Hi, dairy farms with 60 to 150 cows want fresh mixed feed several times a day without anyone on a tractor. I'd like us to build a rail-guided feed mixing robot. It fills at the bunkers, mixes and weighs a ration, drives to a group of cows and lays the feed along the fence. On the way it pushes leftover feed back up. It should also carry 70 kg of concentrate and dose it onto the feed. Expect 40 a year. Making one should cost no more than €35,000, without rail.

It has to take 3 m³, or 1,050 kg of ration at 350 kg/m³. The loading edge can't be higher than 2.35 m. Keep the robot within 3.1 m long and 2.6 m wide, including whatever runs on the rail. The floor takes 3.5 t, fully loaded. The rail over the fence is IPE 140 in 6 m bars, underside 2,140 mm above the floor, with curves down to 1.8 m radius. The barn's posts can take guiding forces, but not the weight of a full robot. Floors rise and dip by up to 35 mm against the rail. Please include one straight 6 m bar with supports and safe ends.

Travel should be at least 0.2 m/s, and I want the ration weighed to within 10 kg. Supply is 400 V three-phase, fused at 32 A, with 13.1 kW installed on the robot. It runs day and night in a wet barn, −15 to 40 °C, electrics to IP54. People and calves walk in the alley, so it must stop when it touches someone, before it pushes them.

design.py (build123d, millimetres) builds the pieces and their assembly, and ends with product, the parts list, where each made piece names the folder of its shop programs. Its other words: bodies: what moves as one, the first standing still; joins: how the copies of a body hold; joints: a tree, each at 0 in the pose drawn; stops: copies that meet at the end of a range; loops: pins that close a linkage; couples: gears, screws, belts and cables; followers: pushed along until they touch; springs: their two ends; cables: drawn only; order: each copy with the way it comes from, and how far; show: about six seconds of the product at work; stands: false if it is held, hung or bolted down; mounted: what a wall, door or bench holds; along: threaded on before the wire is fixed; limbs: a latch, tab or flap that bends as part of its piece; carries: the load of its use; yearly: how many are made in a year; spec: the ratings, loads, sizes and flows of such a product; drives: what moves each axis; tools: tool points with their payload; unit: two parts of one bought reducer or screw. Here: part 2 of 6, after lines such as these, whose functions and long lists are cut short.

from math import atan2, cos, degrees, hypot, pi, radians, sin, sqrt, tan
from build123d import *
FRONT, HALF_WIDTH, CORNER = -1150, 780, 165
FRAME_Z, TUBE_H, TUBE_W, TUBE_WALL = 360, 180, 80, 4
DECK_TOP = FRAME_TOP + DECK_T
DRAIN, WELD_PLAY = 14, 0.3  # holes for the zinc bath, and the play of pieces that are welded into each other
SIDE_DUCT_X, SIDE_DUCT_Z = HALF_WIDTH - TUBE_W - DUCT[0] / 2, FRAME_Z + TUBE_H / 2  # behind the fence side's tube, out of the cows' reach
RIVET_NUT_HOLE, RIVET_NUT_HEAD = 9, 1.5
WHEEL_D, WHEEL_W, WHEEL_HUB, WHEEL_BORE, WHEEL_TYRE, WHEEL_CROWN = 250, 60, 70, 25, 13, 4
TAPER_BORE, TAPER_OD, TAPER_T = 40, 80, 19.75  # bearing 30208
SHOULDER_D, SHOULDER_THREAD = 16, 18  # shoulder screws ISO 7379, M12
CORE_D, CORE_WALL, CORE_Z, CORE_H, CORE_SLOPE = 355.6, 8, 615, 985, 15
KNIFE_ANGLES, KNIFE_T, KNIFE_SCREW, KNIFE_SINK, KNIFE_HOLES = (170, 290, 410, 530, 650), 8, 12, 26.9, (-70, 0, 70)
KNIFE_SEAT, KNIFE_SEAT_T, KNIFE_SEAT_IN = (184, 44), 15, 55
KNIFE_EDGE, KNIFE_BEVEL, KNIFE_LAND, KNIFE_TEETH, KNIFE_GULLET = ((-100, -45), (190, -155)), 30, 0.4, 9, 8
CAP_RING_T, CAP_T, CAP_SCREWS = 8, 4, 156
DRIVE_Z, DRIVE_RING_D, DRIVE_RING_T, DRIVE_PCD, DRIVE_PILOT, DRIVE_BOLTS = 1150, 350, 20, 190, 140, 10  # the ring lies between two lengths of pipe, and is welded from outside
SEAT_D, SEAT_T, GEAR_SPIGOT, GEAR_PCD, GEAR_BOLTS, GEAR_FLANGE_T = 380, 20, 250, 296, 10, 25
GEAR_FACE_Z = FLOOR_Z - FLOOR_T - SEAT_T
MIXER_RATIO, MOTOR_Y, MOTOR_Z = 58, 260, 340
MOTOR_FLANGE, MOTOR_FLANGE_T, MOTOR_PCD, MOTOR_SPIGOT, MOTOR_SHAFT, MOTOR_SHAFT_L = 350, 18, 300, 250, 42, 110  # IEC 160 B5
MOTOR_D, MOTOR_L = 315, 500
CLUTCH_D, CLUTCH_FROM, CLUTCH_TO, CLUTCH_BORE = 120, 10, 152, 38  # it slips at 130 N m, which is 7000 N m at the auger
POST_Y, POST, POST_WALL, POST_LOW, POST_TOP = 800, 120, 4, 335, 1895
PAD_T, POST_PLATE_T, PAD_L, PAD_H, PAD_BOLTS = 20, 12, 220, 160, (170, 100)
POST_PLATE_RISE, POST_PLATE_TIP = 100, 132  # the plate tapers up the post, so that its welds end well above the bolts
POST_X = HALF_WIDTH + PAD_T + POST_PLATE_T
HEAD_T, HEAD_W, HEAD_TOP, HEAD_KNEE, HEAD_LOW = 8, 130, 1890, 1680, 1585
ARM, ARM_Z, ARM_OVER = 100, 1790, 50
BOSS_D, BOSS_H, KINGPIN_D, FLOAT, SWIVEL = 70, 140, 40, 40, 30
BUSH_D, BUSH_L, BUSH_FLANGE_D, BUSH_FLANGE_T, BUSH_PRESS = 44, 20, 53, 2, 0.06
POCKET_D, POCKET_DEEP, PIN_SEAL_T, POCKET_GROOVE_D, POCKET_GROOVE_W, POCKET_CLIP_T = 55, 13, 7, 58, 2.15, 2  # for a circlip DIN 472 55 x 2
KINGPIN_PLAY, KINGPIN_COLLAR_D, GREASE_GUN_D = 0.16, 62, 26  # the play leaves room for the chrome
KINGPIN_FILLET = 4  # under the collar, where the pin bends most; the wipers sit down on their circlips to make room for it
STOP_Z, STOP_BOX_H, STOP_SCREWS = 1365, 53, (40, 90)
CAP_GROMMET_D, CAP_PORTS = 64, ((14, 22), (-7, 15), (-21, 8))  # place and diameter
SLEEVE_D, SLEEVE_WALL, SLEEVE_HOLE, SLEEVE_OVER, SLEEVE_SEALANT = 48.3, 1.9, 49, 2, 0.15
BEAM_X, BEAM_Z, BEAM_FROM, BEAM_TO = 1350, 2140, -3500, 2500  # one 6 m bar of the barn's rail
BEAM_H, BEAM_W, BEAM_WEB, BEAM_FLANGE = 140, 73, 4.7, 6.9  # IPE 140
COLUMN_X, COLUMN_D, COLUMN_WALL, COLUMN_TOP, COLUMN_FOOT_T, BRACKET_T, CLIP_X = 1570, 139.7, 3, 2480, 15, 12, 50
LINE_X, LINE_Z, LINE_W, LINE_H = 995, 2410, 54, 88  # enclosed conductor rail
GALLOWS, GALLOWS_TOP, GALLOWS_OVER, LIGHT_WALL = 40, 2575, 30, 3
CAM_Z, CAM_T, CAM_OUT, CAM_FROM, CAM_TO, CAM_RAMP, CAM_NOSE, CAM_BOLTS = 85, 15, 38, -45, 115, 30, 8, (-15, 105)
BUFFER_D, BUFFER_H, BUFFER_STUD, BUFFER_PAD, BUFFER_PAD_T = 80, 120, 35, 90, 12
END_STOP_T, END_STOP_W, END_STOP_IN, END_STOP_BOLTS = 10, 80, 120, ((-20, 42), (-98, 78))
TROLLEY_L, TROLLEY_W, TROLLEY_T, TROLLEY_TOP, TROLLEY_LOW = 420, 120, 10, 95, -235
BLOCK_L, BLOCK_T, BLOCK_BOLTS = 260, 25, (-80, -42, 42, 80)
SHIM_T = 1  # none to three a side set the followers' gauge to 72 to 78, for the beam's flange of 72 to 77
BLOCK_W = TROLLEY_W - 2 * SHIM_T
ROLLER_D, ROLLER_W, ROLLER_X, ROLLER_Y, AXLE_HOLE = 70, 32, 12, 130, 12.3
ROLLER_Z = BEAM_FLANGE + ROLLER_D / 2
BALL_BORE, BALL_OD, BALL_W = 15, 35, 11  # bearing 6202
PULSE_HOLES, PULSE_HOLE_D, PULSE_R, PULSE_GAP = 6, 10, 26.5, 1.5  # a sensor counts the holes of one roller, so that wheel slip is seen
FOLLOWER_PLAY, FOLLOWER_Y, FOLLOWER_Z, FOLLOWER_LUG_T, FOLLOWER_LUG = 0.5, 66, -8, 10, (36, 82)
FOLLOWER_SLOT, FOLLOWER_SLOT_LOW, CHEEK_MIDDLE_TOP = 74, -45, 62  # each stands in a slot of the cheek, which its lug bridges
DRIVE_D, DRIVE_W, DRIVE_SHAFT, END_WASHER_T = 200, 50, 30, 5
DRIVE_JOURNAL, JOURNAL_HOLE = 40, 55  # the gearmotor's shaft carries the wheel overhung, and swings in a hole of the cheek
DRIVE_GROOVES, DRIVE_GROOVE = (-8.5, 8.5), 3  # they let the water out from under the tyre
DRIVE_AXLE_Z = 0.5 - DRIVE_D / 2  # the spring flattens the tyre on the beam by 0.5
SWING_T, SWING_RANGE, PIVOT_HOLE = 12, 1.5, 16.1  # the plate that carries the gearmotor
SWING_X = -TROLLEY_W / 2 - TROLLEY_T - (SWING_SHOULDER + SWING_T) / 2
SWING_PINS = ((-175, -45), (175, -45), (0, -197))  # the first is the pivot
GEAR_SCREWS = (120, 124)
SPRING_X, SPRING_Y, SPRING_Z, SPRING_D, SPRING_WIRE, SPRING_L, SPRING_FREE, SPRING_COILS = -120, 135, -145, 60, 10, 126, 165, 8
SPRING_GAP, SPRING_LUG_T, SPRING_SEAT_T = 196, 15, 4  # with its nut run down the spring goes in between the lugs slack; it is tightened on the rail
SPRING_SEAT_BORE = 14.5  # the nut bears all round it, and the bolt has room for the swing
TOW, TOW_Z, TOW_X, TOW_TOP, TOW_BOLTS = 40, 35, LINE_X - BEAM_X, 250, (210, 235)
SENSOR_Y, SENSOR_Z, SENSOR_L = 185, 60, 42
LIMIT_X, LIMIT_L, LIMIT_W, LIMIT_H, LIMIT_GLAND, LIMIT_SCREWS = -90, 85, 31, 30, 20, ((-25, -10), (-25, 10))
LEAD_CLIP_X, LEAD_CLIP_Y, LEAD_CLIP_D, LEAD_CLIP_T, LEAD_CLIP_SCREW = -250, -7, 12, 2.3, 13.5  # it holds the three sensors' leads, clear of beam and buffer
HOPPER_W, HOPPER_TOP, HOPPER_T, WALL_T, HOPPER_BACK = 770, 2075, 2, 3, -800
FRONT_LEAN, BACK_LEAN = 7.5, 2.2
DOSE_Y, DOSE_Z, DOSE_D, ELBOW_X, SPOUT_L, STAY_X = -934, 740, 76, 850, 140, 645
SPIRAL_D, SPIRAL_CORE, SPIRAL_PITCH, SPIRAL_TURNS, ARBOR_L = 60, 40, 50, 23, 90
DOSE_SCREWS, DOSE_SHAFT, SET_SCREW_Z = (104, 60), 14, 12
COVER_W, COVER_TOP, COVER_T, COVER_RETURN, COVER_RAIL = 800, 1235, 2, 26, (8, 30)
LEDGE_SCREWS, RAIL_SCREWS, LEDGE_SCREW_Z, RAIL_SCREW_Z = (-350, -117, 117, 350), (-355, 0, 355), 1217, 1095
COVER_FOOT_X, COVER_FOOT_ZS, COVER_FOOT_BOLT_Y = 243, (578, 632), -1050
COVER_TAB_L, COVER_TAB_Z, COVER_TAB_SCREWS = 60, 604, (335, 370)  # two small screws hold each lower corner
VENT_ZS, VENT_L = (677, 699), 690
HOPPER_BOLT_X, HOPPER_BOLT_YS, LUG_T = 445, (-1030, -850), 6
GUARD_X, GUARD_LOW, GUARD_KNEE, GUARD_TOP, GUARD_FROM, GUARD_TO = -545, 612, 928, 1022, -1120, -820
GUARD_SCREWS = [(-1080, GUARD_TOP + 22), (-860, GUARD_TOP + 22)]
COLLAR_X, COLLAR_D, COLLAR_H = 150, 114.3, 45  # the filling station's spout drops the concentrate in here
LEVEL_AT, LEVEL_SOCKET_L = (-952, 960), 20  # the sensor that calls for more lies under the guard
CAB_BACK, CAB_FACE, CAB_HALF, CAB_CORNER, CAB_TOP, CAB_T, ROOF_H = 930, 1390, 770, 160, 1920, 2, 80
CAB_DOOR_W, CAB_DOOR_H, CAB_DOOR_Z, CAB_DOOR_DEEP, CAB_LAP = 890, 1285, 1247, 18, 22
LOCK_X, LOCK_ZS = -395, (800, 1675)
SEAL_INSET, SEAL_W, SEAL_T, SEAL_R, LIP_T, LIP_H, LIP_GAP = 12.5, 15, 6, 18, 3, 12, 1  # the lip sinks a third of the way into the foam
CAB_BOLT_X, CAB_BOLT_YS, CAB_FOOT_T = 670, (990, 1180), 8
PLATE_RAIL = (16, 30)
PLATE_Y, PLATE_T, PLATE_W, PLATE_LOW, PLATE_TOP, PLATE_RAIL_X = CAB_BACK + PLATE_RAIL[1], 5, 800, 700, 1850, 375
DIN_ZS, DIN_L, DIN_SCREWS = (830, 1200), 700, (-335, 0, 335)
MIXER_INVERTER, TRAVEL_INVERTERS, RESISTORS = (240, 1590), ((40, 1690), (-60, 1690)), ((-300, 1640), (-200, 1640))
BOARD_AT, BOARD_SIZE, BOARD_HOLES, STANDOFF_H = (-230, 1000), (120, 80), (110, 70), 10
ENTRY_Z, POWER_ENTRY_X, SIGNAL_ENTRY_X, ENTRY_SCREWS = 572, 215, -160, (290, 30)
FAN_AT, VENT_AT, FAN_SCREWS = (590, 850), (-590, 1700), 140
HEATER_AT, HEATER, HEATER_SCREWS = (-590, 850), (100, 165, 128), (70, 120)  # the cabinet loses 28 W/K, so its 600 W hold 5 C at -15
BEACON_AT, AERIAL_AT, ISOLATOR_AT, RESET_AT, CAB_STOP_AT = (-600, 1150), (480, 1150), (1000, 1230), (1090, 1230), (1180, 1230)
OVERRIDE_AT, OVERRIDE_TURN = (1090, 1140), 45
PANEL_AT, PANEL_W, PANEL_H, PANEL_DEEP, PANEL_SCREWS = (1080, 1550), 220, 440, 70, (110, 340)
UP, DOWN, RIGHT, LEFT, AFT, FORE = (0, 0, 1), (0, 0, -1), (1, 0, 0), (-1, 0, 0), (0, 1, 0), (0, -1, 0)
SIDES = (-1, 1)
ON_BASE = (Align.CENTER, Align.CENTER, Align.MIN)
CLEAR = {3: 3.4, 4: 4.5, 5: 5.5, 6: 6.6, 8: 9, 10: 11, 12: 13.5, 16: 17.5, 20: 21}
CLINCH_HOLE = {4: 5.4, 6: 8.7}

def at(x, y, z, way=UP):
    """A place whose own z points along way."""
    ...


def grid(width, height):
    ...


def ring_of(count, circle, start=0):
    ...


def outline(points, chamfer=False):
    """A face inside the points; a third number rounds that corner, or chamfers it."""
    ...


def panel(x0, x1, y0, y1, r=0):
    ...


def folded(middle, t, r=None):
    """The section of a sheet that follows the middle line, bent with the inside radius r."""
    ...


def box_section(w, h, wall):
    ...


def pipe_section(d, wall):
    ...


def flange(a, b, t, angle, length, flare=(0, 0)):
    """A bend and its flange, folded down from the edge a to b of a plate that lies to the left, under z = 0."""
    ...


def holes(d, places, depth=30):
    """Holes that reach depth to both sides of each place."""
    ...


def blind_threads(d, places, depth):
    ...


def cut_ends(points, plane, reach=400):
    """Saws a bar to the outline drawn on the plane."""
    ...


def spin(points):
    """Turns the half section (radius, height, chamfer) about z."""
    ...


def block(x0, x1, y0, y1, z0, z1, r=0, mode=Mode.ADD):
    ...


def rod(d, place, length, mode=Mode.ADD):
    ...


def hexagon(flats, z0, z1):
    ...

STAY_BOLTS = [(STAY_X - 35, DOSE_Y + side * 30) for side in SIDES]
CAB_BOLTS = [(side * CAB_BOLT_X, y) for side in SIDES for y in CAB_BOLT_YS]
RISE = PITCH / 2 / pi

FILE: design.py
def make_core_skirt():
    with BuildPart() as part:
        extrude(pipe_section(CORE_D, CORE_WALL), DRIVE_Z - CORE_Z)
    return part.part


CORE_JOINT = DRIVE_Z + DRIVE_RING_T - CORE_Z


def make_auger_core():
    rise = CORE_D * tan(radians(CORE_SLOPE))
    with BuildPart() as part:
        extrude(pipe_section(CORE_D, CORE_WALL), CORE_H + rise)
        cut_ends([(-CORE_D, CORE_JOINT), (CORE_D, CORE_JOINT), (CORE_D, CORE_H + rise), (-CORE_D, CORE_H - rise)], Plane.XZ)
    return part.part


def make_drive_ring():
    with BuildPart() as part:
        rod(DRIVE_RING_D, (0, 0), DRIVE_RING_T)
        holes(DRIVE_PILOT + 0.6, [(0, 0)])
        holes(CLEAR[16], ring_of(DRIVE_BOLTS, DRIVE_PCD))
    return part.part


def cap_oval(t):
    extrude(Face(Wire(Edge.make_ellipse(CORE_D / 2 / cos(radians(CORE_SLOPE)) - 4, CORE_D / 2 - 4))), t)


def make_cap_ring():
    with BuildPart() as part:
        cap_oval(CAP_RING_T)
        holes(270, [(0, 0)])
        holes(8, ring_of(4, 2 * CAP_SCREWS - 6, 45))
    return part.part


def make_core_cap():
    with BuildPart() as part:
        cap_oval(CAP_T)
        holes(CLEAR[8], ring_of(4, 2 * CAP_SCREWS - 6, 45))
    return part.part


def make_lifting_bar():
    with BuildPart() as part:  # it hangs under the cap ring, clear of the pipe
        extrude(outline([(-160, 0), (-160, -15), (-110, -60, 20), (110, -60, 20), (160, -15), (160, 0)]), 6, both=True)
        holes(26, [(0, -30)])
    return part.part


def make_flight_brace():
    with BuildPart() as part:
        top = [(x, -5 * RISE / (CORE_D / 2 + x) - 0.05) for x in (330, 160, 60, 0)]  # its edge follows the flight's twist
        extrude(outline([(0, -90), (25, -90), (330, -15)] + top), 5, both=True)
    return part.part


def make_kicker():
    with BuildPart() as part:
        extrude(outline([(-200, 0), (0, 0), (0, 90, 8), (-200, 12)]), 5, both=True)
    return part.part


def make_knife_seat():
    with BuildPart() as part:
        with BuildSketch():
            RectangleRounded(*KNIFE_SEAT, 3)
        extrude(amount=KNIFE_SEAT_T)
        holes(KNIFE_SCREW, [(x, 0) for x in KNIFE_HOLES])
    return part.part


def knife_teeth(beyond=0):
    """The saw-toothed edge from heel to tip, and so many flanks beyond each."""
    heel, tip = (Vector(p) for p in KNIFE_EDGE)
    inward = (tip - heel).normalized().rotate(Axis.Z, 90)
    return [tuple(heel + (tip - heel) * k / (2 * KNIFE_TEETH) + inward * KNIFE_GULLET * (k % 2))[:2] for k in range(-beyond, 2 * KNIFE_TEETH + beyond + 1)]


def make_knife():
    heel, tip = (Vector(p) for p in KNIFE_EDGE)
    inward, step = (tip - heel).normalized().rotate(Axis.Z, 90), (tip - heel).length / (2 * KNIFE_TEETH)
    slope = inward * (hypot(step, KNIFE_GULLET) / step / tan(radians(KNIFE_BEVEL))) + Vector(UP)
    ground = knife_teeth(2)
    with BuildPart() as part:
        extrude(outline(knife_teeth() + [(tip.X + 8, tip.Y + 14, 4), (-heel.X, 28, 15), (heel.X, 28, 10)]), KNIFE_T)
        scrap = outline(ground + [tuple(Vector(end) - inward * 40)[:2] for end in (ground[-1], ground[0])])
        extrude(Plane.XY.offset(KNIFE_LAND) * scrap, slope.length * KNIFE_T, dir=slope, mode=Mode.SUBTRACT)  # every flank is ground to the bevel
        with Locations(*[(x, 0, KNIFE_T) for x in KNIFE_HOLES]):
            CounterSinkHole(CLEAR[KNIFE_SCREW] / 2, KNIFE_SINK / 2, counter_sink_angle=90)
    return part.part


# Post and arm


def make_post():
    high = POST_TOP - POST_LOW
    with BuildPart() as part:
        extrude(box_section(POST, POST, POST_WALL), high + 10)
        cut_ends([(-POST, 0), (POST, 0), (POST, high + POST / 2), (-POST, high - 1.5 * POST)], Plane.XZ)
        holes(4, [at(-POST / 2, y, STOP_Z - POST_LOW + z, LEFT) for y, z in grid(*STOP_SCREWS)], 8)
        holes(DRAIN, [at(POST / 2, 0, ARM_Z - POST_LOW, RIGHT), at(-POST / 2, 0, STOP_Z - POST_LOW, LEFT)], 8)  # the arm's vent, and the stop button's lead
        holes(SLEEVE_HOLE, [at(-POST / 2, 0, SIDE_DUCT_Z - POST_LOW, LEFT)], 8)
    return part.part


def make_post_cap():
    half = POST / sqrt(2) - 8
    with BuildPart() as part:
        extrude(panel(-half + 3, half - 3, 2 - POST / 2, POST / 2 - 2, 6), POST_WALL)
        holes(CAP_GROMMET_D, [(0, 0)])
    return part.part


def make_post_plate():
    side = [(PAD_L / 2, -PAD_H / 2, 10), (PAD_L / 2, PAD_H / 2, 10), (POST_PLATE_TIP / 2, PAD_H / 2 + POST_PLATE_RISE, 5)]
    with BuildPart() as part:
        extrude(outline(side + [(-y, *rest) for y, *rest in side[::-1]]), POST_PLATE_T)
        holes(CLEAR[16], grid(*PAD_BOLTS))
        holes(SLEEVE_HOLE, [(0, 0)])
    return part.part


def make_head_plate():
    with BuildPart() as part:
        extrude(outline([(0, HEAD_LOW - ARM_Z), (HEAD_W, HEAD_KNEE - ARM_Z, 10), (HEAD_W, HEAD_TOP - ARM_Z, 15), (0, HEAD_TOP - ARM_Z)]), HEAD_T / 2, both=True)
    return part.part


def make_arm():
    with BuildPart() as part:
        extrude(Plane.YZ.offset(POST_X + POST - BEAM_X) * box_section(ARM, ARM, POST_WALL), BEAM_X - POST_X - POST + ARM_OVER)
        holes(BOSS_D + WELD_PLAY, [(0, 0)], ARM)
    return part.part


def make_arm_cap():
    with BuildPart() as part:
        half = ARM / 2 - 3  # the cut corners let the zinc in and out
        extrude(outline([(x * half, y * half, 15) for x, y in ((-1, -1), (1, -1), (1, 1), (-1, 1))], chamfer=True), POST_WALL)
        holes(GREASE_GUN_D, [(0, 0)])
    return part.part


def make_kingpin_boss(stock=0):
    bore, pocket, end = BUSH_D / 2 - stock, POCKET_D / 2, BOSS_H / 2  # H7 for bushes 40 x 44, bored after welding
    floor, groove = end - POCKET_DEEP, end - POCKET_DEEP + BUSH_FLANGE_T
    upper = [(BOSS_D / 2, end, 1), (pocket, end, 0.8), (pocket, groove + POCKET_GROOVE_W), (POCKET_GROOVE_D / 2, groove + POCKET_GROOVE_W), (POCKET_GROOVE_D / 2, groove), (pocket, groove),
             (pocket, floor), (bore, floor, 1 + stock)]
    with BuildPart() as part:
        spin(upper + [(r, -z, *edge) for r, z, *edge in upper[::-1]])
        holes(6, [at(BOSS_D / 2, 0, 0, RIGHT)], BOSS_D / 2 - 5)  # grease nipple
    return part.part


# Trolley

CHEEK_X = TROLLEY_W / 2
BLOCK_Z = TROLLEY_LOW + BLOCK_T / 2
KINGPIN_COLLAR = BEAM_Z + TROLLEY_LOW - (ARM_Z + BOSS_H / 2 + FLOAT)
KINGPIN_L = KINGPIN_COLLAR + BOSS_H + 2 * FLOAT
FOLLOWER_LUG_Z = FOLLOWER_Z + CHEEK_X - ROLLER_X
PULSE_AT = (ROLLER_Y, ROLLER_Z + PULSE_R)


def trolley_cheek():
    half, low, slot, seat = TROLLEY_L / 2, BLOCK_L / 2 + 40, FOLLOWER_SLOT / 2, FOLLOWER_LUG[1] / 2
    side = [(low, TROLLEY_LOW, 10), (half, -70, 30), (half, TROLLEY_TOP, 12), (FOLLOWER_Y + seat, TROLLEY_TOP, 12), (FOLLOWER_Y + seat, FOLLOWER_LUG_Z), (FOLLOWER_Y + slot, FOLLOWER_LUG_Z),
            (FOLLOWER_Y + slot, FOLLOWER_SLOT_LOW, 10), (FOLLOWER_Y - slot, FOLLOWER_SLOT_LOW, 10), (FOLLOWER_Y - slot, FOLLOWER_LUG_Z), (FOLLOWER_Y - seat, FOLLOWER_LUG_Z), (FOLLOWER_Y - seat, CHEEK_MIDDLE_TOP, 4)]
    extrude(outline(side + [(-y, *rest) for y, *rest in side[::-1]]), TROLLEY_T)
    holes(AXLE_HOLE, [(way * ROLLER_Y, ROLLER_Z) for way in SIDES])
    holes(CLEAR[10], [(y, BLOCK_Z) for y in BLOCK_BOLTS])


def make_drive_cheek():
    with BuildPart() as part:
        trolley_cheek()
        holes(JOURNAL_HOLE, [(0, DRIVE_AXLE_Z)])
        holes(12, SWING_PINS)
        holes(18.5, [(SENSOR_Y, SENSOR_Z)])
        holes(8.5, [PULSE_AT])
    return part.part


def make_idle_cheek():
    with BuildPart() as part:
        trolley_cheek()
        extrude(panel(-60, 60, -160, -72, 15), TROLLEY_T, mode=Mode.SUBTRACT)  # window to the drive wheel's screw
    return part.part


def make_trolley_block():
    with BuildPart() as part:
        block(-BLOCK_W / 2, BLOCK_W / 2, -BLOCK_L / 2, BLOCK_L / 2, 0, BLOCK_T)  # the long edges are milled square: they stand the cheeks up
        holes(KINGPIN_D + WELD_PLAY, [(0, 0)])
        blind_threads(10, [at(side * BLOCK_W / 2, y, BLOCK_T / 2, (side, 0, 0)) for side in SIDES for y in BLOCK_BOLTS], 24)
    return part.part


def make_gauge_shim():
    with BuildPart() as part:
        extrude(panel(-BLOCK_L / 2, BLOCK_L / 2, -BLOCK_T / 2, BLOCK_T / 2, 2), SHIM_T)
        holes(CLEAR[10], [(y, 0) for y in BLOCK_BOLTS])
    return part.part


def make_kingpin():
    r, low = (KINGPIN_D - KINGPIN_PLAY) / 2, -KINGPIN_L
    with BuildPart() as part:
        spin([(0, low - 40), (12, low - 40, 2), (12, low - 5), (9.8, low - 5), (9.8, low), (r, low, 1), (r, -KINGPIN_COLLAR), (KINGPIN_COLLAR_D / 2, -KINGPIN_COLLAR, 0.5), (KINGPIN_COLLAR_D / 2, 0, 0.5),
              (KINGPIN_D / 2, 0), (KINGPIN_D / 2, BLOCK_T - 5, 1), (0, BLOCK_T - 5)])
        under_collar = part.faces().filter_by(Plane.XY).sort_by_distance((r, 0, -KINGPIN_COLLAR))[0]
        fillet(under_collar.inner_wires()[0].edges(), KINGPIN_FILLET)
    return part.part


def make_roller():
    tread, seat = ROLLER_D / 2, BALL_OD / 2 - 0.005  # N7 seats for bearings 6202
    with BuildPart() as part:
        spin([(seat, 0, 0.5), (tread, 0, 1), (tread, ROLLER_W, 1), (seat, ROLLER_W, 0.5), (seat, ROLLER_W - BALL_W), (15, ROLLER_W - BALL_W), (15, BALL_W), (seat, BALL_W)])
        holes(PULSE_HOLE_D, ring_of(PULSE_HOLES, 2 * PULSE_R), ROLLER_W + 1)
    return part.part


def make_roller_axle():
    r, seat = BALL_BORE / 2, CHEEK_X - ROLLER_X  # groove for a circlip DIN 471 15 x 1
    with BuildPart() as part:
        spin([(0, -3), (r, -3, 0.5), (r, -1.2), (7.15, -1.2), (7.15, -0.1), (r, -0.1), (r, ROLLER_W), (10, ROLLER_W), (10, ROLLER_W + 3), (14.5, ROLLER_W + 3, 0.5), (14.5, seat, 0.5),
              (6, seat), (6, seat + 5), (4.7, seat + 5), (4.7, seat + 8), (6, seat + 8), (6, seat + 27, 1.2), (0, seat + 27)])
    return part.part


def make_follower_lug():
    x, y = FOLLOWER_LUG[0] / 2, (FOLLOWER_LUG[1] - WELD_PLAY) / 2
    with BuildPart() as part:
        extrude(panel(-x, x, -y, y, 5), FOLLOWER_LUG_T)
        holes(AXLE_HOLE, [(0, 0)])
    return part.part


def swung(point, angle):
    return Vector(SWING_PINS[0]) + (Vector(point) - Vector(SWING_PINS[0])).rotate(Axis.Z, angle)


def make_swing_plate():
    with BuildPart() as part:
        with BuildSketch():
            add(outline([(-199, -17, 20), (-199, -68, 20), (-80, -185, 20), (-22, -194), (-22, -222, 12), (24, -222, 12), (24, -194), (80, -185, 10), (80, -105, 10), (165, -105, 15), (201, -68, 20),
                         (201, -17, 15), (165, 4, 10), (106, 4, 4), (106, -17, 6)]))  # its top passes under the followers
            for pin in SWING_PINS[1:]:  # the slots' ends stop the swing, and leave room for the tyre to wear
                ends = swung(pin, -1), swung(pin, SWING_RANGE)
                with Locations(Location((ends[0] + ends[1]) / 2, degrees(atan2((ends[1] - ends[0]).Y, (ends[1] - ends[0]).X)))):
                    SlotCenterToCenter((ends[1] - ends[0]).length, 16.4, mode=Mode.SUBTRACT)
        extrude(amount=SWING_T / 2, both=True)
        holes(PIVOT_HOLE, [SWING_PINS[0]])
        holes(70.4, [(0, DRIVE_AXLE_Z)])
        holes(8, [(y, z + DRIVE_AXLE_Z) for y, z in grid(*GEAR_SCREWS)])
    return part.part


def spring_lug(reach, hole):
    extrude(outline([(reach, -25), (reach, 25), (-24, 25, 15), (-24, -25, 15)]), SPRING_LUG_T)
    holes(hole, [(0, 0)])


def make_cheek_lug():
    with BuildPart() as part:
        spring_lug(-CHEEK_X - TROLLEY_T - SPRING_X, CLEAR[12])
    return part.part


def make_swing_lug():
    with BuildPart() as part:
        spring_lug(SWING_X - SPRING_X, 18)
    return part.part


def make_spring_seat():
    bore, pilot = SPRING_SEAT_BORE / 2, SPRING_D / 2 - SPRING_WIRE - 0.8
    with BuildPart() as part:
        spin([(bore, -SPRING_SEAT_T), (SPRING_D / 2, -SPRING_SEAT_T, 0.5), (SPRING_D / 2, 0, 0.5), (pilot, 0), (pilot, 8, 1), (bore, 8)])
    return part.part


def make_traction_spring():
    with BuildPart() as part:
        extrude(pipe_section(SPRING_D, SPRING_WIRE), SPRING_L)
    return part.part


def mitred_bar(side, length):
    """A square tube along z, square at 0; its length is to the middle of the mitre, which rises toward +x."""
    extrude(box_section(side, side, LIGHT_WALL), length + side)
    cut_ends([(-side, 0), (side, 0), (side, length + side), (-side, length - side)], Plane.XZ)


def make_tow_arm():
    with BuildPart() as part:
        mitred_bar(TOW, -CHEEK_X - TROLLEY_T - TOW_X)
        holes(DRAIN, [at(TOW / 2, 0, 30, RIGHT)], 8)
        holes(4, [at(-TOW / 2, y, -CHEEK_X - TROLLEY_T - LIMIT_X - x, LEFT) for x, y in LIMIT_SCREWS], 8)
        holes(5, [at(-TOW / 2, -LEAD_CLIP_Y - LEAD_CLIP_SCREW, -CHEEK_X - TROLLEY_T - LEAD_CLIP_X, LEFT)], 8)
    return part.part


def make_tow_upright():
    with BuildPart() as part:
        mitred_bar(TOW, TOW_TOP - TOW_Z)
        holes(CLEAR[6], [at(-TOW / 2, 0, TOW_TOP - z, RIGHT) for z in TOW_BOLTS], 8)
        holes(DRAIN, [at(TOW / 2, 0, TOW_TOP - z, RIGHT) for z in TOW_BOLTS], 8)  # way in for screw and key
    return part.part


# Rail supports


def make_column():
    with BuildPart() as part:
        extrude(pipe_section(COLUMN_D, COLUMN_WALL), COLUMN_TOP - COLUMN_FOOT_T)
    return part.part


def make_column_foot():
    with BuildPart() as part:
        extrude(panel(-110, 110, -110, 110, 15), COLUMN_FOOT_T)
        holes(CLEAR[16], grid(160, 160))  # floor anchors
        holes(100, [(0, 0)])  # drains the column in the zinc bath
    return part.part


def make_beam_bracket():
    with BuildPart() as part:
        half = COLUMN_D / 2 + 20
        extrude(outline([(-75, -45, 15), (COLUMN_X - BEAM_X - 40, -half, 60), (COLUMN_X - BEAM_X + half, -half, 60), (COLUMN_X - BEAM_X + half, half, 60), (COLUMN_X - BEAM_X - 40, half, 60), (-75, 45, 15)]), BRACKET_T)
        holes(COLUMN_D + WELD_PLAY, [(COLUMN_X - BEAM_X, 0)])
        holes(CLEAR[12], [(side * CLIP_X, 0) for side in SIDES] + [(0, 0)])
    return part.part


def make_bracket_gusset():
    with BuildPart() as part:
        extrude(outline([(0, 0), (0, 130), (-12, 130), (-80, 12), (-80, 0)]), 4, both=True)
    return part.part


def make_gallows_upright():
    with BuildPart() as part:
        mitred_bar(GALLOWS, GALLOWS_TOP - GALLOWS / 2 - BEAM_Z - BEAM_H - BRACKET_T)
    return part.part


def make_gallows_arm():
    with BuildPart() as part:
        mitred_bar(GALLOWS, BEAM_X - LINE_X + GALLOWS_OVER)
        holes(CLEAR[8], [at(0, 0, GALLOWS_OVER, RIGHT)])
    return part.part


def make_end_stop():
    """A hook that is bolted to the web, and reaches round the beam's end to the buffer under it."""
    inner, half, pad, notch = -END_STOP_IN - 10, END_STOP_W / 2, -BUFFER_PAD_T, -BUFFER_STUD - 8
    outer, low = inner - END_STOP_W, 20
    with BuildPart() as part:
        extrude(outline([(0, low, 8), (0, low + END_STOP_W, 8), (outer, low + END_STOP_W, 60), (outer, BLOCK_Z - half, 60), (pad, BLOCK_Z - half), (pad, BLOCK_Z - 12), (notch, BLOCK_Z - 12, 6), (notch, BLOCK_Z + 12, 6),
                         (pad, BLOCK_Z + 12), (pad, BLOCK_Z + half), (inner, BLOCK_Z + half, 25), (inner, low, 10)]), END_STOP_T)
        holes(CLEAR[12], END_STOP_BOLTS)
    return part.part


def make_buffer_pad():
    with BuildPart() as part:
        extrude(panel(-BUFFER_PAD / 2, BUFFER_PAD / 2, -BUFFER_PAD / 2, BUFFER_PAD / 2, 15), BUFFER_PAD_T)
        holes(12, [(0, 0)])
    return part.part


def make_limit_cam():
    nose = CAM_TO + (CAM_OUT - CAM_NOSE) / tan(radians(CAM_RAMP))
    with BuildPart() as part:
        extrude(outline([(CAM_FROM, 0), (nose, 0), (nose, CAM_NOSE, 3), (CAM_TO, CAM_OUT, 15), (CAM_FROM, CAM_OUT, 5)]), CAM_T / 2, both=True)
        blind_threads(6, [at(x, 0, 0, FORE) for x in CAM_BOLTS], 18)
    return part.part


# Concentrate hopper

INNER_W = HOPPER_W - 2 * WALL_T
WALL_NUTS = [(DOSE_Y + y, DOSE_Z + z) for y, z in grid(*DOSE_SCREWS)] + GUARD_SCREWS


def hopper_y(z, lean, side):
    """The outside of the front (-1) or back (1) wall at that height; both run into the trough."""
    return DOSE_Y + side * DOSE_D / 2 / cos(radians(lean)) - (z - DOSE_Z) * tan(radians(lean))


def hopper_side():
    top_front, top_back = hopper_y(HOPPER_TOP, FRONT_LEAN, -1), hopper_y(HOPPER_TOP, BACK_LEAN, 1)
    extrude(outline([(FRONT + COVER_T, DECK_TOP), (HOPPER_BACK, DECK_TOP), (HOPPER_BACK, 1100, 40), (top_back, HOPPER_TOP), (top_front, HOPPER_TOP),
                     (hopper_y(COVER_TOP, FRONT_LEAN, -1), COVER_TOP), (FRONT + COVER_T, COVER_TOP)]), WALL_T)


def make_spout_wall():
    with BuildPart() as part:
        hopper_side()
        holes(DOSE_D - 2 * HOPPER_T - 2, [(DOSE_Y, DOSE_Z)])
    return part.part


def make_motor_wall():
    with BuildPart() as part:
        hopper_side()
        holes(SPIRAL_D + 4.4, [(DOSE_Y, DOSE_Z)])
        holes(CLINCH_HOLE[6], WALL_NUTS)
        holes(19, [LEVEL_AT])
    return part.part


def wall_length(lean, side):
    return (HOPPER_TOP - DOSE_Z - side * DOSE_D / 2 * sin(radians(lean))) / cos(radians(lean)) - 0.4


def make_hopper_front():
    with BuildPart() as part:
        extrude(panel(-INNER_W / 2, INNER_W / 2, 0, wall_length(FRONT_LEAN, -1)), HOPPER_T)
    return part.part


def make_hopper_back():
    with BuildPart() as part:
        extrude(panel(-INNER_W / 2, INNER_W / 2, 0, wall_length(BACK_LEAN, 1)), HOPPER_T)
    return part.part


def make_trough():
    with BuildPart() as part:
        section = Rot(FRONT_LEAN, 0, 0) * panel(-INNER_W / 2, INNER_W / 2, -DOSE_D / 2, HOPPER_T - DOSE_D / 2)
        revolve(section, Axis.X, 180 - FRONT_LEAN + BACK_LEAN)
    return part.part


def make_ledge():
    with BuildPart() as part:
        extrude(panel(-INNER_W / 2, INNER_W / 2, FRONT + COVER_T, hopper_y(COVER_TOP, FRONT_LEAN, -1)), WALL_T)
    return part.part


def screw_rail(screws):
    Box(INNER_W, *COVER_RAIL)
    holes(6, [at(x, 0, 0, FORE) for x in screws])


def make_top_rail():
    with BuildPart() as part:
        screw_rail(LEDGE_SCREWS)
    return part.part


def make_cover_rail():
    with BuildPart() as part:
        screw_rail(RAIL_SCREWS)
    return part.part


COVER_TAB_X = (INNER_W - COVER_TAB_L) / 2


def make_cover_tab():
    with BuildPart() as part:
        Box(COVER_TAB_L, *COVER_RAIL)
        holes(5, [at(x - COVER_TAB_X, 0, 0, FORE) for x in COVER_TAB_SCREWS])
    return part.part


def make_cover_foot():
    with BuildPart() as part:
        extrude(Plane.YZ * folded([(LUG_T / 2, COVER_FOOT_ZS[1] - DECK_TOP + 18), (LUG_T / 2, LUG_T / 2), (120, LUG_T / 2)], LUG_T, 9), 20, both=True)
        holes(6, [at(0, 0, z - DECK_TOP, FORE) for z in COVER_FOOT_ZS], 8)
        holes(CLEAR[10], [(0, COVER_FOOT_BOLT_Y - FRONT - COVER_T, 0)], 8)
    return part.part


def make_hopper_foot():
    half = (HOPPER_BOLT_YS[1] - HOPPER_BOLT_YS[0]) / 2
    with BuildPart() as part:
        extrude(outline([(HOPPER_W / 2 - HOPPER_BOLT_X, -half - 25), (22, -half - 25, 10), (22, half + 25, 10), (HOPPER_W / 2 - HOPPER_BOLT_X, half + 25)]), LUG_T)
        holes(CLEAR[10], [(0, side * half) for side in SIDES])
    return part.part


def make_dosing_tube():
    length, rise = ELBOW_X - HOPPER_W / 2, DOSE_D * tan(radians(22.5))
    with BuildPart() as part:
        extrude(pipe_section(DOSE_D, HOPPER_T), length + rise)
        cut_ends([(-DOSE_D, 0), (DOSE_D, 0), (DOSE_D, length + rise), (-DOSE_D, length - rise)], Plane.XZ)
    return part.part


def make_spout():
    rise = DOSE_D * tan(radians(22.5))
    with BuildPart() as part:
        extrude(pipe_section(DOSE_D, HOPPER_T), SPOUT_L + rise)
        cut_ends([(-DOSE_D, 0), (DOSE_D, 0), (DOSE_D, SPOUT_L + rise), (-DOSE_D, SPOUT_L - rise)], Plane.XZ)
    return part.part


def make_tube_stay():
    high, half = DOSE_Z - DECK_TOP, DOSE_D / 2 + 12
    with BuildPart() as part:
        extrude(Plane.XZ * folded([(-55, LUG_T / 2), (0, LUG_T / 2), (0, high + half)], LUG_T, 9), half, both=True)
        cut_ends([(-half, -1), (half, -1), (half, high + half, half), (-half, high + half, half)], Plane.YZ)
        holes(DOSE_D + WELD_PLAY, [at(0, 0, high, RIGHT)], 8)
        holes(CLEAR[10], [(x - STAY_X, y - DOSE_Y, 0) for x, y in STAY_BOLTS], 10)
    return part.part


def make_spiral_arbor():
    r, bore = SPIRAL_CORE / 2 - 0.1, DOSE_SHAFT / 2 + 0.02  # a sliding fit on the motor's shaft
    with BuildPart() as part:
        spin([(bore, 0, 0.5), (r, 0, 0.5), (r, ARBOR_L, 2), (bore, ARBOR_L, 0.5)])
        holes(8, [at(r, 0, SET_SCREW_Z, RIGHT)], r - 2)
    return part.part


COVER_SCREWS = [(x, LEDGE_SCREW_Z) for x in LEDGE_SCREWS] + [(x, RAIL_SCREW_Z) for x in RAIL_SCREWS] + [(side * COVER_FOOT_X, z) for side in SIDES for z in COVER_FOOT_ZS]
CORNER_SCREWS = [(side * x, COVER_TAB_Z) for side in SIDES for x in COVER_TAB_SCREWS]


def make_cover():
    x, y = (COVER_W - COVER_T) / 2, COVER_T / 2
    with BuildPart() as part:
        extrude(Plane.XY.offset(DECK_TOP + 2) * folded([(-x, COVER_RETURN), (-x, y), (x, y), (x, COVER_RETURN)], COVER_T), COVER_TOP - DECK_TOP - 2)
        holes(CLEAR[6] + 0.4, [at(x, 0, z, FORE) for x, z in COVER_SCREWS], 5)
        holes(CLEAR[5] + 0.5, [at(x, 0, z, FORE) for x, z in CORNER_SCREWS], 5)
        with BuildSketch(Plane.XZ):
            with Locations(*[(0, z) for z in VENT_ZS]):
                SlotOverall(VENT_L, 2)
        extrude(amount=5, both=True, mode=Mode.SUBTRACT)
    return part.part


def hopper_mouth():
    return hopper_y(HOPPER_TOP, FRONT_LEAN, -1), hopper_y(HOPPER_TOP, BACK_LEAN, 1)


def tray(w, h, t, deep):
    """A plate under z = 0 with four flanges folded down; the corners are relieved and left open."""
    x, y, relief = w / 2 - 2.25 * t, h / 2 - 2.25 * t, t
    corners = [(relief - x, -y), (x - relief, -y), (x, relief - y), (x, y - relief), (x - relief, y), (relief - x, y), (-x, y - relief), (-x, relief - y)]
    extrude(outline(corners), -t)
    for a, b in zip(corners[::2], corners[1::2]):
        add(flange(a, b, t, 90, deep - 2.25 * t))


def make_hopper_lid():
    front, back = hopper_mouth()
    with BuildPart() as part:
        tray(HOPPER_W + 11, back - front + 11, HOPPER_T, 16)
        holes(COLLAR_D - 2 * HOPPER_T - 1, [(COLLAR_X, 0)])
    return part.part


def make_filling_collar():
    with BuildPart() as part:
        extrude(pipe_section(COLLAR_D, HOPPER_T), COLLAR_H)
    return part.part


def guard_line():
    x = -HOPPER_W / 2 - COVER_T / 2
    return [(x, GUARD_TOP + 36), (x, GUARD_TOP), (GUARD_X + COVER_T / 2, GUARD_KNEE), (GUARD_X + COVER_T / 2, GUARD_LOW)]


def make_motor_guard():
    with BuildPart() as part:
        extrude(Plane.XZ.offset(-GUARD_TO) * folded(guard_line(), COVER_T), GUARD_TO - GUARD_FROM)
        holes(CLEAR[6], [at(-HOPPER_W / 2, y, z, LEFT) for y, z in GUARD_SCREWS], 5)
    return part.part


def make_guard_end():
    _, top, knee, low = guard_line()
    with BuildPart() as part:
        with BuildSketch():
            add(outline([top, knee + (3,), low, (top[0], GUARD_LOW)]))
            with Locations(((GUARD_X - HOPPER_W / 2) / 2 - 5, 840)):
                SlotOverall(115, 2.5, mode=Mode.SUBTRACT)  # vent
        extrude(amount=COVER_T)
    return part.part


# Cabinet


def cabinet_line(inset):
    x, y, cut = CAB_HALF - inset, CAB_FACE - inset, CAB_CORNER - inset * (2 - sqrt(2))
    return [(x, CAB_BACK), (x, y - cut), (x - cut, y), (cut - x, y), (-x, y - cut), (-x, CAB_BACK)]


def on_side(y, z, out=0):
    """On the cabinet's side toward the alley."""
    return Plane((-CAB_HALF - out, y, z), x_dir=FORE, z_dir=LEFT).location


def make_cabinet_shell():
    with BuildPart() as part:
        extrude(Plane.XY.offset(DECK_TOP) * folded(cabinet_line(CAB_T / 2), CAB_T), CAB_TOP - DECK_TOP)
        w, h = CAB_DOOR_W / 2 - CAB_LAP, CAB_DOOR_H / 2 - CAB_LAP
        extrude(Plane.XZ.offset(-CAB_FACE) * panel(-w, w, CAB_DOOR_Z - h, CAB_DOOR_Z + h, 8), 10, both=True, mode=Mode.SUBTRACT)
        holes(22.5, [on_side(*spot) for spot in (ISOLATOR_AT, RESET_AT, CAB_STOP_AT, OVERRIDE_AT, PANEL_AT)], 8)
        holes(CLEAR[5], [on_side(*PANEL_AT) * Pos(x, y) for x, y in grid(*PANEL_SCREWS)], 8)
    return part.part


ENTRY_XS = (POWER_ENTRY_X, SIGNAL_ENTRY_X)
BACK_SCREWS = [(x + u, ENTRY_Z + v) for x in ENTRY_XS for u, v in grid(*ENTRY_SCREWS)] + [(x + u, z + v) for x, z in (FAN_AT, VENT_AT) for u, v in grid(FAN_SCREWS, FAN_SCREWS)]
HEATER_FIXINGS = [(HEATER_AT[0] + u, HEATER_AT[1] + v) for u, v in grid(*HEATER_SCREWS)]


def make_cabinet_back():
    x, top = CAB_HALF, CAB_TOP + ROOF_H
    with BuildPart() as part:
        with BuildSketch():
            add(outline([(-x, DECK_TOP), (x, DECK_TOP), (x, CAB_TOP + 1), (x - ROOF_H + 1, top), (ROOF_H - 1 - x, top), (-x, CAB_TOP + 1)]))
            with Locations(*[(x, ENTRY_Z) for x in ENTRY_XS]):
                RectangleRounded(270, 30, 5, mode=Mode.SUBTRACT)
            with Locations(FAN_AT, VENT_AT):
                RectangleRounded(125, 125, 3, mode=Mode.SUBTRACT)
        extrude(amount=CAB_T)
        holes(CLINCH_HOLE[4], BACK_SCREWS)
        holes(CLEAR[5], HEATER_FIXINGS)
    return part.part


def make_cabinet_roof():
    outer = 2.25 * CAB_T
    length = (ROOF_H - outer * (1 - sqrt(0.5))) * sqrt(2) - CAB_T
    line = [Vector(p) for p in cabinet_line((length + outer) * sqrt(0.5))]
    flare, last = (length + outer) * sqrt(0.5) * tan(radians(22.5)) - 0.5, len(line) - 2
    edges = [(a + (b - a).normalized() * (k > 0), b - (b - a).normalized() * (k < last)) for k, (a, b) in enumerate(zip(line, line[1:]))]
    with BuildPart() as part:
        extrude(outline([tuple(p)[:2] for edge in edges for p in edge]), -CAB_T)
        for k, (a, b) in enumerate(edges):
            add(flange(a, b, CAB_T, 45, length, (flare * (k > 0), flare * (k < last))))
        holes(20.5, [BEACON_AT])
        holes(12.5, [AERIAL_AT])
    return part.part

def make_cabinet_foot():
    with BuildPart() as part:
        extrude(outline([(-25, -35, 10), (CAB_HALF - CAB_T - CAB_BOLT_X, -35), (CAB_HALF - CAB_T - CAB_BOLT_X, 35), (-25, 35, 10)]), CAB_FOOT_T)
        holes(8, [(0, 0)])
    return part.part


def make_cabinet_floor():
    with BuildPart() as part:
        extrude(outline(cabinet_line(CAB_T + WELD_PLAY)), CAB_T)
        holes(CLEAR[8], CAB_BOLTS)
    return part.part


SEAL_X, SEAL_Y = CAB_DOOR_W / 2 - SEAL_INSET, CAB_DOOR_H / 2 - SEAL_INSET


def seal_band(wide, high):
    """A band round the door's opening, along the middle of the seal."""
    for half, mode in ((wide / 2, Mode.ADD), (-wide / 2, Mode.SUBTRACT)):
        block(-SEAL_X - half, SEAL_X + half, -SEAL_Y - half, SEAL_Y + half, 0, high, SEAL_R + half, mode)


def make_sealing_lip():
    with BuildPart() as part:
        seal_band(LIP_T, LIP_H)
        block(-LIP_GAP / 2, LIP_GAP / 2, 0, CAB_DOOR_H, 0, LIP_H, mode=Mode.SUBTRACT)  # its ends are welded together
    return part.part


def make_cabinet_door():
    with BuildPart() as part:
        tray(CAB_DOOR_W, CAB_DOOR_H, CAB_T, CAB_DOOR_DEEP - 2)
        holes(19.3, [(LOCK_X, CAB_DOOR_Z - z) for z in LOCK_ZS])
    return part.part


PLATE_SCREW_ZS = (PLATE_LOW + 25, PLATE_TOP - 25)
DEVICE_SCREWS = ([(MIXER_INVERTER[0] + u, MIXER_INVERTER[1] + v) for u, v in grid(140, 410)] + [(x, z + side * 98) for x, z in TRAVEL_INVERTERS for side in SIDES]
                 + [(x, z + side * 150) for x, z in RESISTORS for side in SIDES])
RAIL_FIXINGS = [(x, z) for z in DIN_ZS for x in DIN_SCREWS]
BOARD_FIXINGS = [(BOARD_AT[0] + u, BOARD_AT[1] + v) for u, v in grid(*BOARD_HOLES)]


def make_plate_rail():
    with BuildPart() as part:
        Box(*PLATE_RAIL, PLATE_TOP - PLATE_LOW, align=ON_BASE)
        blind_threads(8, [at(0, PLATE_RAIL[1] / 2, z - PLATE_LOW, AFT) for z in PLATE_SCREW_ZS], 15)
    return part.part


def make_mounting_plate():
    with BuildPart() as part:
        extrude(panel(-PLATE_W / 2, PLATE_W / 2, PLATE_LOW, PLATE_TOP, 6), PLATE_T)
        holes(CLEAR[10], [(side * PLATE_RAIL_X, z) for side in SIDES for z in PLATE_SCREW_ZS])
        holes(5, DEVICE_SCREWS + RAIL_FIXINGS)
        holes(3, BOARD_FIXINGS)
    return part.part


def make_weighing_board():
    with BuildPart() as part:
        block(-BOARD_SIZE[0] / 2, BOARD_SIZE[0] / 2, -BOARD_SIZE[1] / 2, BOARD_SIZE[1] / 2, 0, 1.6)
        holes(3.2, grid(*BOARD_HOLES))
    return part.part


# Standard parts

HEX_HEAD = {6: (10, 4), 8: (13, 5.3), 10: (16, 6.4), 12: (18, 7.5), 16: (24, 10), 20: (30, 12.5), 24: (36, 15)}
LOCK_NUT = {8: (6.8, 9.2), 10: (8.4, 11.4), 12: (10.8, 14.4), 16: (14.8, 19.6), 20: (18, 24), 24: (21.5, 28.7)}
BUTTON_HEAD = {3: (5.7, 1.65), 4: (7.6, 2.2), 5: (9.5, 2.75), 6: (10.5, 3.3)}


def make_bolt(d, length):
    with BuildPart() as part:
        hexagon(HEX_HEAD[d][0], 0, HEX_HEAD[d][1])
        rod(d, (0, 0, -length), length)
    return part.part


def make_lock_nut(d):
    with BuildPart() as part:
        hexagon(HEX_HEAD[d][0], 0, LOCK_NUT[d][0])
        rod(HEX_HEAD[d][0] * 0.9, (0, 0, 0), LOCK_NUT[d][1])
        holes(d, [(0, 0)])
    return part.part


def make_thin_nut(d, flats, high):
    with BuildPart() as part:
        hexagon(flats, 0, high)
        holes(d, [(0, 0)])
    return part.part


def make_button_screw(d, length):
    head, high = BUTTON_HEAD[d]
    with BuildPart() as part:
        spin([(0, -length), (d / 2, -length), (d / 2, 0), (head / 2, 0), (head / 2, 0.3 * high), (0.37 * head, 0.75 * high), (0.21 * head, high), (0, high)])
    return part.part


def make_countersunk_screw(d, length):
    head = 1.12 * d
    with BuildPart() as part:
        spin([(0, -length), (d / 2, -length), (d / 2, d / 2 - head), (head, 0), (0, 0)])
    return part.part


def make_ring(bore, outside, high):
    with BuildPart() as part:
        extrude(pipe_section(outside, (outside - bore) / 2), high)
    return part.part


def make_plug(d, length):
    with BuildPart() as part:
        rod(d, (0, 0, -length), length)
    return part.part


def make_grommet():
    r = DRAIN / 2
    with BuildPart() as part:
        spin([(4.2, -1.5), (r - 0.4, -1.5), (r + 0.6, 0), (r, 0), (r, TUBE_WALL), (r + 3, TUBE_WALL), (r + 3, TUBE_WALL + 2, 1), (4.2, TUBE_WALL + 2)])
    return part.part


def make_cap_grommet():
    r = CAP_GROMMET_D / 2
    with BuildPart() as part:
        spin([(0, -3), (r - 0.8, -3), (r + 0.8, 0), (r, 0), (r, POST_WALL), (r + 5, POST_WALL), (r + 5, POST_WALL + 5, 2), (0, POST_WALL + 5)])
        for y, d in CAP_PORTS:
            holes(d + 0.2, [(0, y)])
    return part.part


def make_lead_clip():
    r, end = LEAD_CLIP_D / 2 + LEAD_CLIP_T, LEAD_CLIP_SCREW + 6  # its band and its rubber lining are drawn as one
    with BuildPart() as part:
        rod(2 * r, at(-6, 0, r, RIGHT), 12)
        block(-6, 6, 0, end, 0, 1.6, 1)
        holes(LEAD_CLIP_D, [at(0, 0, r, RIGHT)])
        holes(5.3, [(0, LEAD_CLIP_SCREW)], 5)
    return part.part


def make_grease_nipple():
    with BuildPart() as part:
        spin([(0, -5.5), (3, -5.5, 0.6), (3, 3), (2.45, 4.4), (2.45, 5.8), (3.25, 6.8), (3.25, 7.9), (1.6, 10.5), (0, 10.5)])
        hexagon(7, 0, 3)
    return part.part


def make_tube_plug(size, wall, corner):
    ribs = [(wall, -3 * k, 1) for k in range(1, 5)]  # the ribs are oversize, and drawn as the tube bends them back
    with BuildPart() as part:
        for inset, z, high in [(0, 0, 3), (wall + 1.2, -13, 13), *ribs]:
            with BuildSketch(Plane.XY.offset(z)):
                Circle(size / 2 - inset) if corner is None else RectangleRounded(size - 2 * inset, size - 2 * inset, corner - inset)
            extrude(amount=high)
    return part.part


def make_flange_bolt(length):
    with BuildPart() as part:
        spin([(0, -length), (4, -length), (4, 0), (9, 0), (9, 1.2), (6, 2.4), (0, 2.4)])
        hexagon(13, 0, 8)
    return part.part


def make_weld_stud(d, length, collar, high):
    with BuildPart() as part:
        spin([(0, 0), (collar / 2, 0), (collar / 2, high), (d / 2, high), (d / 2, length), (0, length)])
    return part.part


def make_clinch_nut(d, body, high):
    with BuildPart() as part:
        spin([(d / 2, -0.9), (CLINCH_HOLE[d] / 2, -0.9), (CLINCH_HOLE[d] / 2, 0), (body / 2, 0), (body / 2, high), (d / 2, high)])
    return part.part


def make_rivet_nut():
    r = RIVET_NUT_HOLE / 2
    with BuildPart() as part:
        spin([(3, -16.5), (r, -16.5, 0.4), (r, 0), (6.5, 0), (6.5, RIVET_NUT_HEAD), (3.6, RIVET_NUT_HEAD), (3.6, -10), (3, -10)])
    return part.part


def make_earth_lug():
    with BuildPart() as part:
        rod(12, (0, 0), 1)
        block(-2.5, 2.5, -14, 0, 0, 1)
        rod(5.5, at(0, -11, 2.8, FORE), 11)
        holes(6.4, [(0, 0)])
    return part.part


def make_circlip(groove, wide):
    with BuildPart() as part:
        extrude(pipe_section(groove + 2 * wide, wide), 1)
        block(-1.6, 1.6, -groove, 0, 0, 1, mode=Mode.SUBTRACT)
    return part.part


def make_bore_circlip():
    with BuildPart() as part:
        extrude(pipe_section(POCKET_GROOVE_D, 5), POCKET_CLIP_T)
        block(-4, 4, -POCKET_GROOVE_D, 0, 0, POCKET_CLIP_T, mode=Mode.SUBTRACT)
    return part.part


def make_shoulder_screw(length):
    r, tip = SHOULDER_D / 2 - 0.02, -length - SHOULDER_THREAD
    with BuildPart() as part:
        spin([(0, tip), (6, tip), (6, -length), (r, -length), (r, 0), (12, 0), (12, 11, 1), (0, 11)])
    return part.part


def make_flanged_bush():
    r, low = (BUSH_D + BUSH_PRESS) / 2, BUSH_FLANGE_T - BUSH_L
    with BuildPart() as part:
        spin([(KINGPIN_D / 2, low), (r, low, 1), (r, 0), (BUSH_FLANGE_D / 2, 0), (BUSH_FLANGE_D / 2, BUSH_FLANGE_T), (KINGPIN_D / 2, BUSH_FLANGE_T, 0.5)])
    return part.part


def make_taper_cup():
    with BuildPart() as part:
        spin([(32.3, 0), (TAPER_OD / 2, 0, 1), (TAPER_OD / 2, 16), (36.3, 16)])
    return part.part


def make_taper_cone():
    with BuildPart() as part:
        spin([(TAPER_BORE / 2, 1.75), (32.7, 1.75), (36.25, 16), (28, 18), (28, TAPER_T), (TAPER_BORE / 2, TAPER_T, 1)])
    return part.part


def make_hub_cap():
    r = TAPER_OD / 2 + 0.06  # driven into the hub's bore
    with BuildPart() as part:
        spin([(r - 1.5, -8), (r, -8, 0.5), (r, 0), (r + 3, 0), (r + 3, 1.5), (r, 1.5), (r, 34, 6), (0, 34), (0, 32.5), (r - 1.5, 32.5, 5)])
    return part.part


def make_wheel_centre():
    half, rim = WHEEL_W / 2, WHEEL_D / 2 - WHEEL_TYRE
    upper = [(24, 19.5), (26, 19.5), (26, 34.5), (31, 34.5), (31, 4), (rim - 8, 4), (rim - 8, half), (rim, half)]
    with BuildPart() as part:
        spin([(r, -z) for r, z in upper] + upper[::-1])
    return part.part


def make_drive_tyre():
    r, half, groove = DRIVE_D / 2, DRIVE_W / 2, DRIVE_GROOVE / 2
    grooves = [point for z in DRIVE_GROOVES for point in ((r, z - groove), (r - DRIVE_GROOVE, z - groove), (r - DRIVE_GROOVE, z + groove), (r, z + groove))]
    with BuildPart() as part:
        spin([(r - 12, -half), (r, -half, 2), *grooves, (r, half, 2), (r - 12, half)])
    return part.part


def make_crowned_tyre():
    half, rim, shoulder = WHEEL_W / 2, WHEEL_D / 2 - WHEEL_TYRE, WHEEL_D / 2 - WHEEL_CROWN
    with BuildPart() as part:
        with BuildSketch(Plane.XZ):
            with BuildLine():
                ThreePointArc((shoulder, -half), (WHEEL_D / 2, 0), (shoulder, half))
                Polyline((shoulder, half), (rim, half), (rim, -half), (shoulder, -half))
            make_face()
        revolve(axis=Axis.Z)
    return part.part


def make_wheel_bearings():
    upper = [(15, 19.6), (25.95, 19.6), (25.95, 34.2), (15, 34.2), (15, WHEEL_HUB / 2), (WHEEL_BORE / 2, WHEEL_HUB / 2)]
    with BuildPart() as part:
        spin([(r, -z) for r, z in upper[::-1]] + upper)
    return part.part


def shaft_key(place, mode=Mode.ADD):
    with Locations(place):
        Box(8, 8, 40 if mode == Mode.ADD else 2 * DRIVE_W, mode=mode)  # DIN 6885, 8 x 7


def make_drive_wheel_centre():
    half, rim = DRIVE_W / 2, DRIVE_D / 2 - 12
    upper = [(DRIVE_SHAFT / 2, half), (26, half), (26, 5), (rim - 7, 5), (rim - 7, half), (rim, half)]
    with BuildPart() as part:
        spin([(r, -z) for r, z in upper] + upper[::-1])
        shaft_key((DRIVE_SHAFT / 2 - 1, 0), Mode.SUBTRACT)
    return part.part


# Motors and gearing


def finned(d, x, z0, z1, fins):
    with Locations((x, 0, z0)):
        Cylinder(0.44 * d, z1 - z0, align=ON_BASE)
        with PolarLocations(0.46 * d, fins):
            Box(0.07 * d, 0.02 * d, z1 - z0, align=ON_BASE)


def make_cowl(d, length):
    with BuildPart() as part:
        spin([(0, -length), (d / 2, -length, 0.06 * d), (d / 2, 0), (0.47 * d, 0), (0.47 * d, 3 - length, 0.05 * d), (0, 3 - length)])
        with Locations((0, 0, -length)), PolarLocations(0.24 * d, 12):
            Box(0.24 * d, 0.045 * d, 10, mode=Mode.SUBTRACT)  # air grille
    return part.part


MOTOR_COWL_L = 125


def make_mixer_motor():
    back = MOTOR_COWL_L - MOTOR_L
    with BuildPart() as part:
        rod(MOTOR_FLANGE, (0, 0, -MOTOR_FLANGE_T), MOTOR_FLANGE_T)
        rod(MOTOR_SPIGOT, (0, 0, -80), 85)
        finned(MOTOR_D, 0, back, -80, 24)
        rod(MOTOR_D - 8, (0, 0, back), 10)
        block(120, 240, -80, 80, -260, -100, 8)  # terminal box
        holes(19, ring_of(4, MOTOR_PCD, 45), MOTOR_FLANGE_T + 1)
        holes(MOTOR_SHAFT + 0.2, [(0, 0)], MOTOR_L)
        rod(150.8, (0, 0, -331), 222, Mode.SUBTRACT)  # stator bore
    return part.part


def motor_key(mode):
    block(-6, 6, 0, MOTOR_SHAFT / 2 + 3, 10, MOTOR_SHAFT_L + (mode != Mode.ADD), mode=mode)  # DIN 6885, 12 x 8


def make_mixer_rotor():
    with BuildPart() as part:
        rod(MOTOR_SHAFT, (0, 0, 30 - MOTOR_L), MOTOR_L + MOTOR_SHAFT_L - 30)
        rod(150, (0, 0, -330), 220)
        motor_key(Mode.ADD)
        with Locations((0, 0, 65 - MOTOR_L)), PolarLocations(70, 7):
            Box(110, 3, 50)  # fan
    return part.part


GEAR_TOP, GEAR_IN = DRIVE_Z - GEAR_FACE_Z, MOTOR_Z - GEAR_FACE_Z
GEAR_INPUT = at(0, MOTOR_Y, GEAR_IN, FORE)


def make_gearbox_housing():
    r, top = GEAR_SPIGOT / 2, GEAR_TOP - 30
    with BuildPart() as part:
        spin([(0, GEAR_IN - 110), (88, GEAR_IN - 110, 15), (88, -95), (135, -95, 15), (135, -GEAR_FLANGE_T), (170, -GEAR_FLANGE_T), (170, 0), (r, 0), (r, 330, 15), (100, 330), (100, top, 5),
              (40.1, top), (40.1, 300), (108, 300), (108, 40), (40.1, 40), (40.1, GEAR_IN + 56), (74, GEAR_IN + 56), (74, GEAR_IN - 95), (0, GEAR_IN - 95)])
        rod(170, GEAR_INPUT, MOTOR_Y - 80)
        rod(MOTOR_FLANGE, GEAR_INPUT, GEAR_FLANGE_T)
        rod(MOTOR_SPIGOT, GEAR_INPUT, 6, Mode.SUBTRACT)
        rod(68.2, GEAR_INPUT, MOTOR_Y, Mode.SUBTRACT)
        rod(CLUTCH_D + 6, GEAR_INPUT, CLUTCH_TO - 4, Mode.SUBTRACT)
        rod(90.2, GEAR_INPUT * Pos(0, 0, CLUTCH_TO + 1.9), 24.2, Mode.SUBTRACT)  # input bearing
        holes(CLEAR[16], [GEAR_INPUT * Pos(*p) for p in ring_of(4, MOTOR_PCD, 45)], GEAR_FLANGE_T + 1)
        holes(16, ring_of(GEAR_BOLTS, GEAR_PCD), GEAR_FLANGE_T + 1)
    return part.part
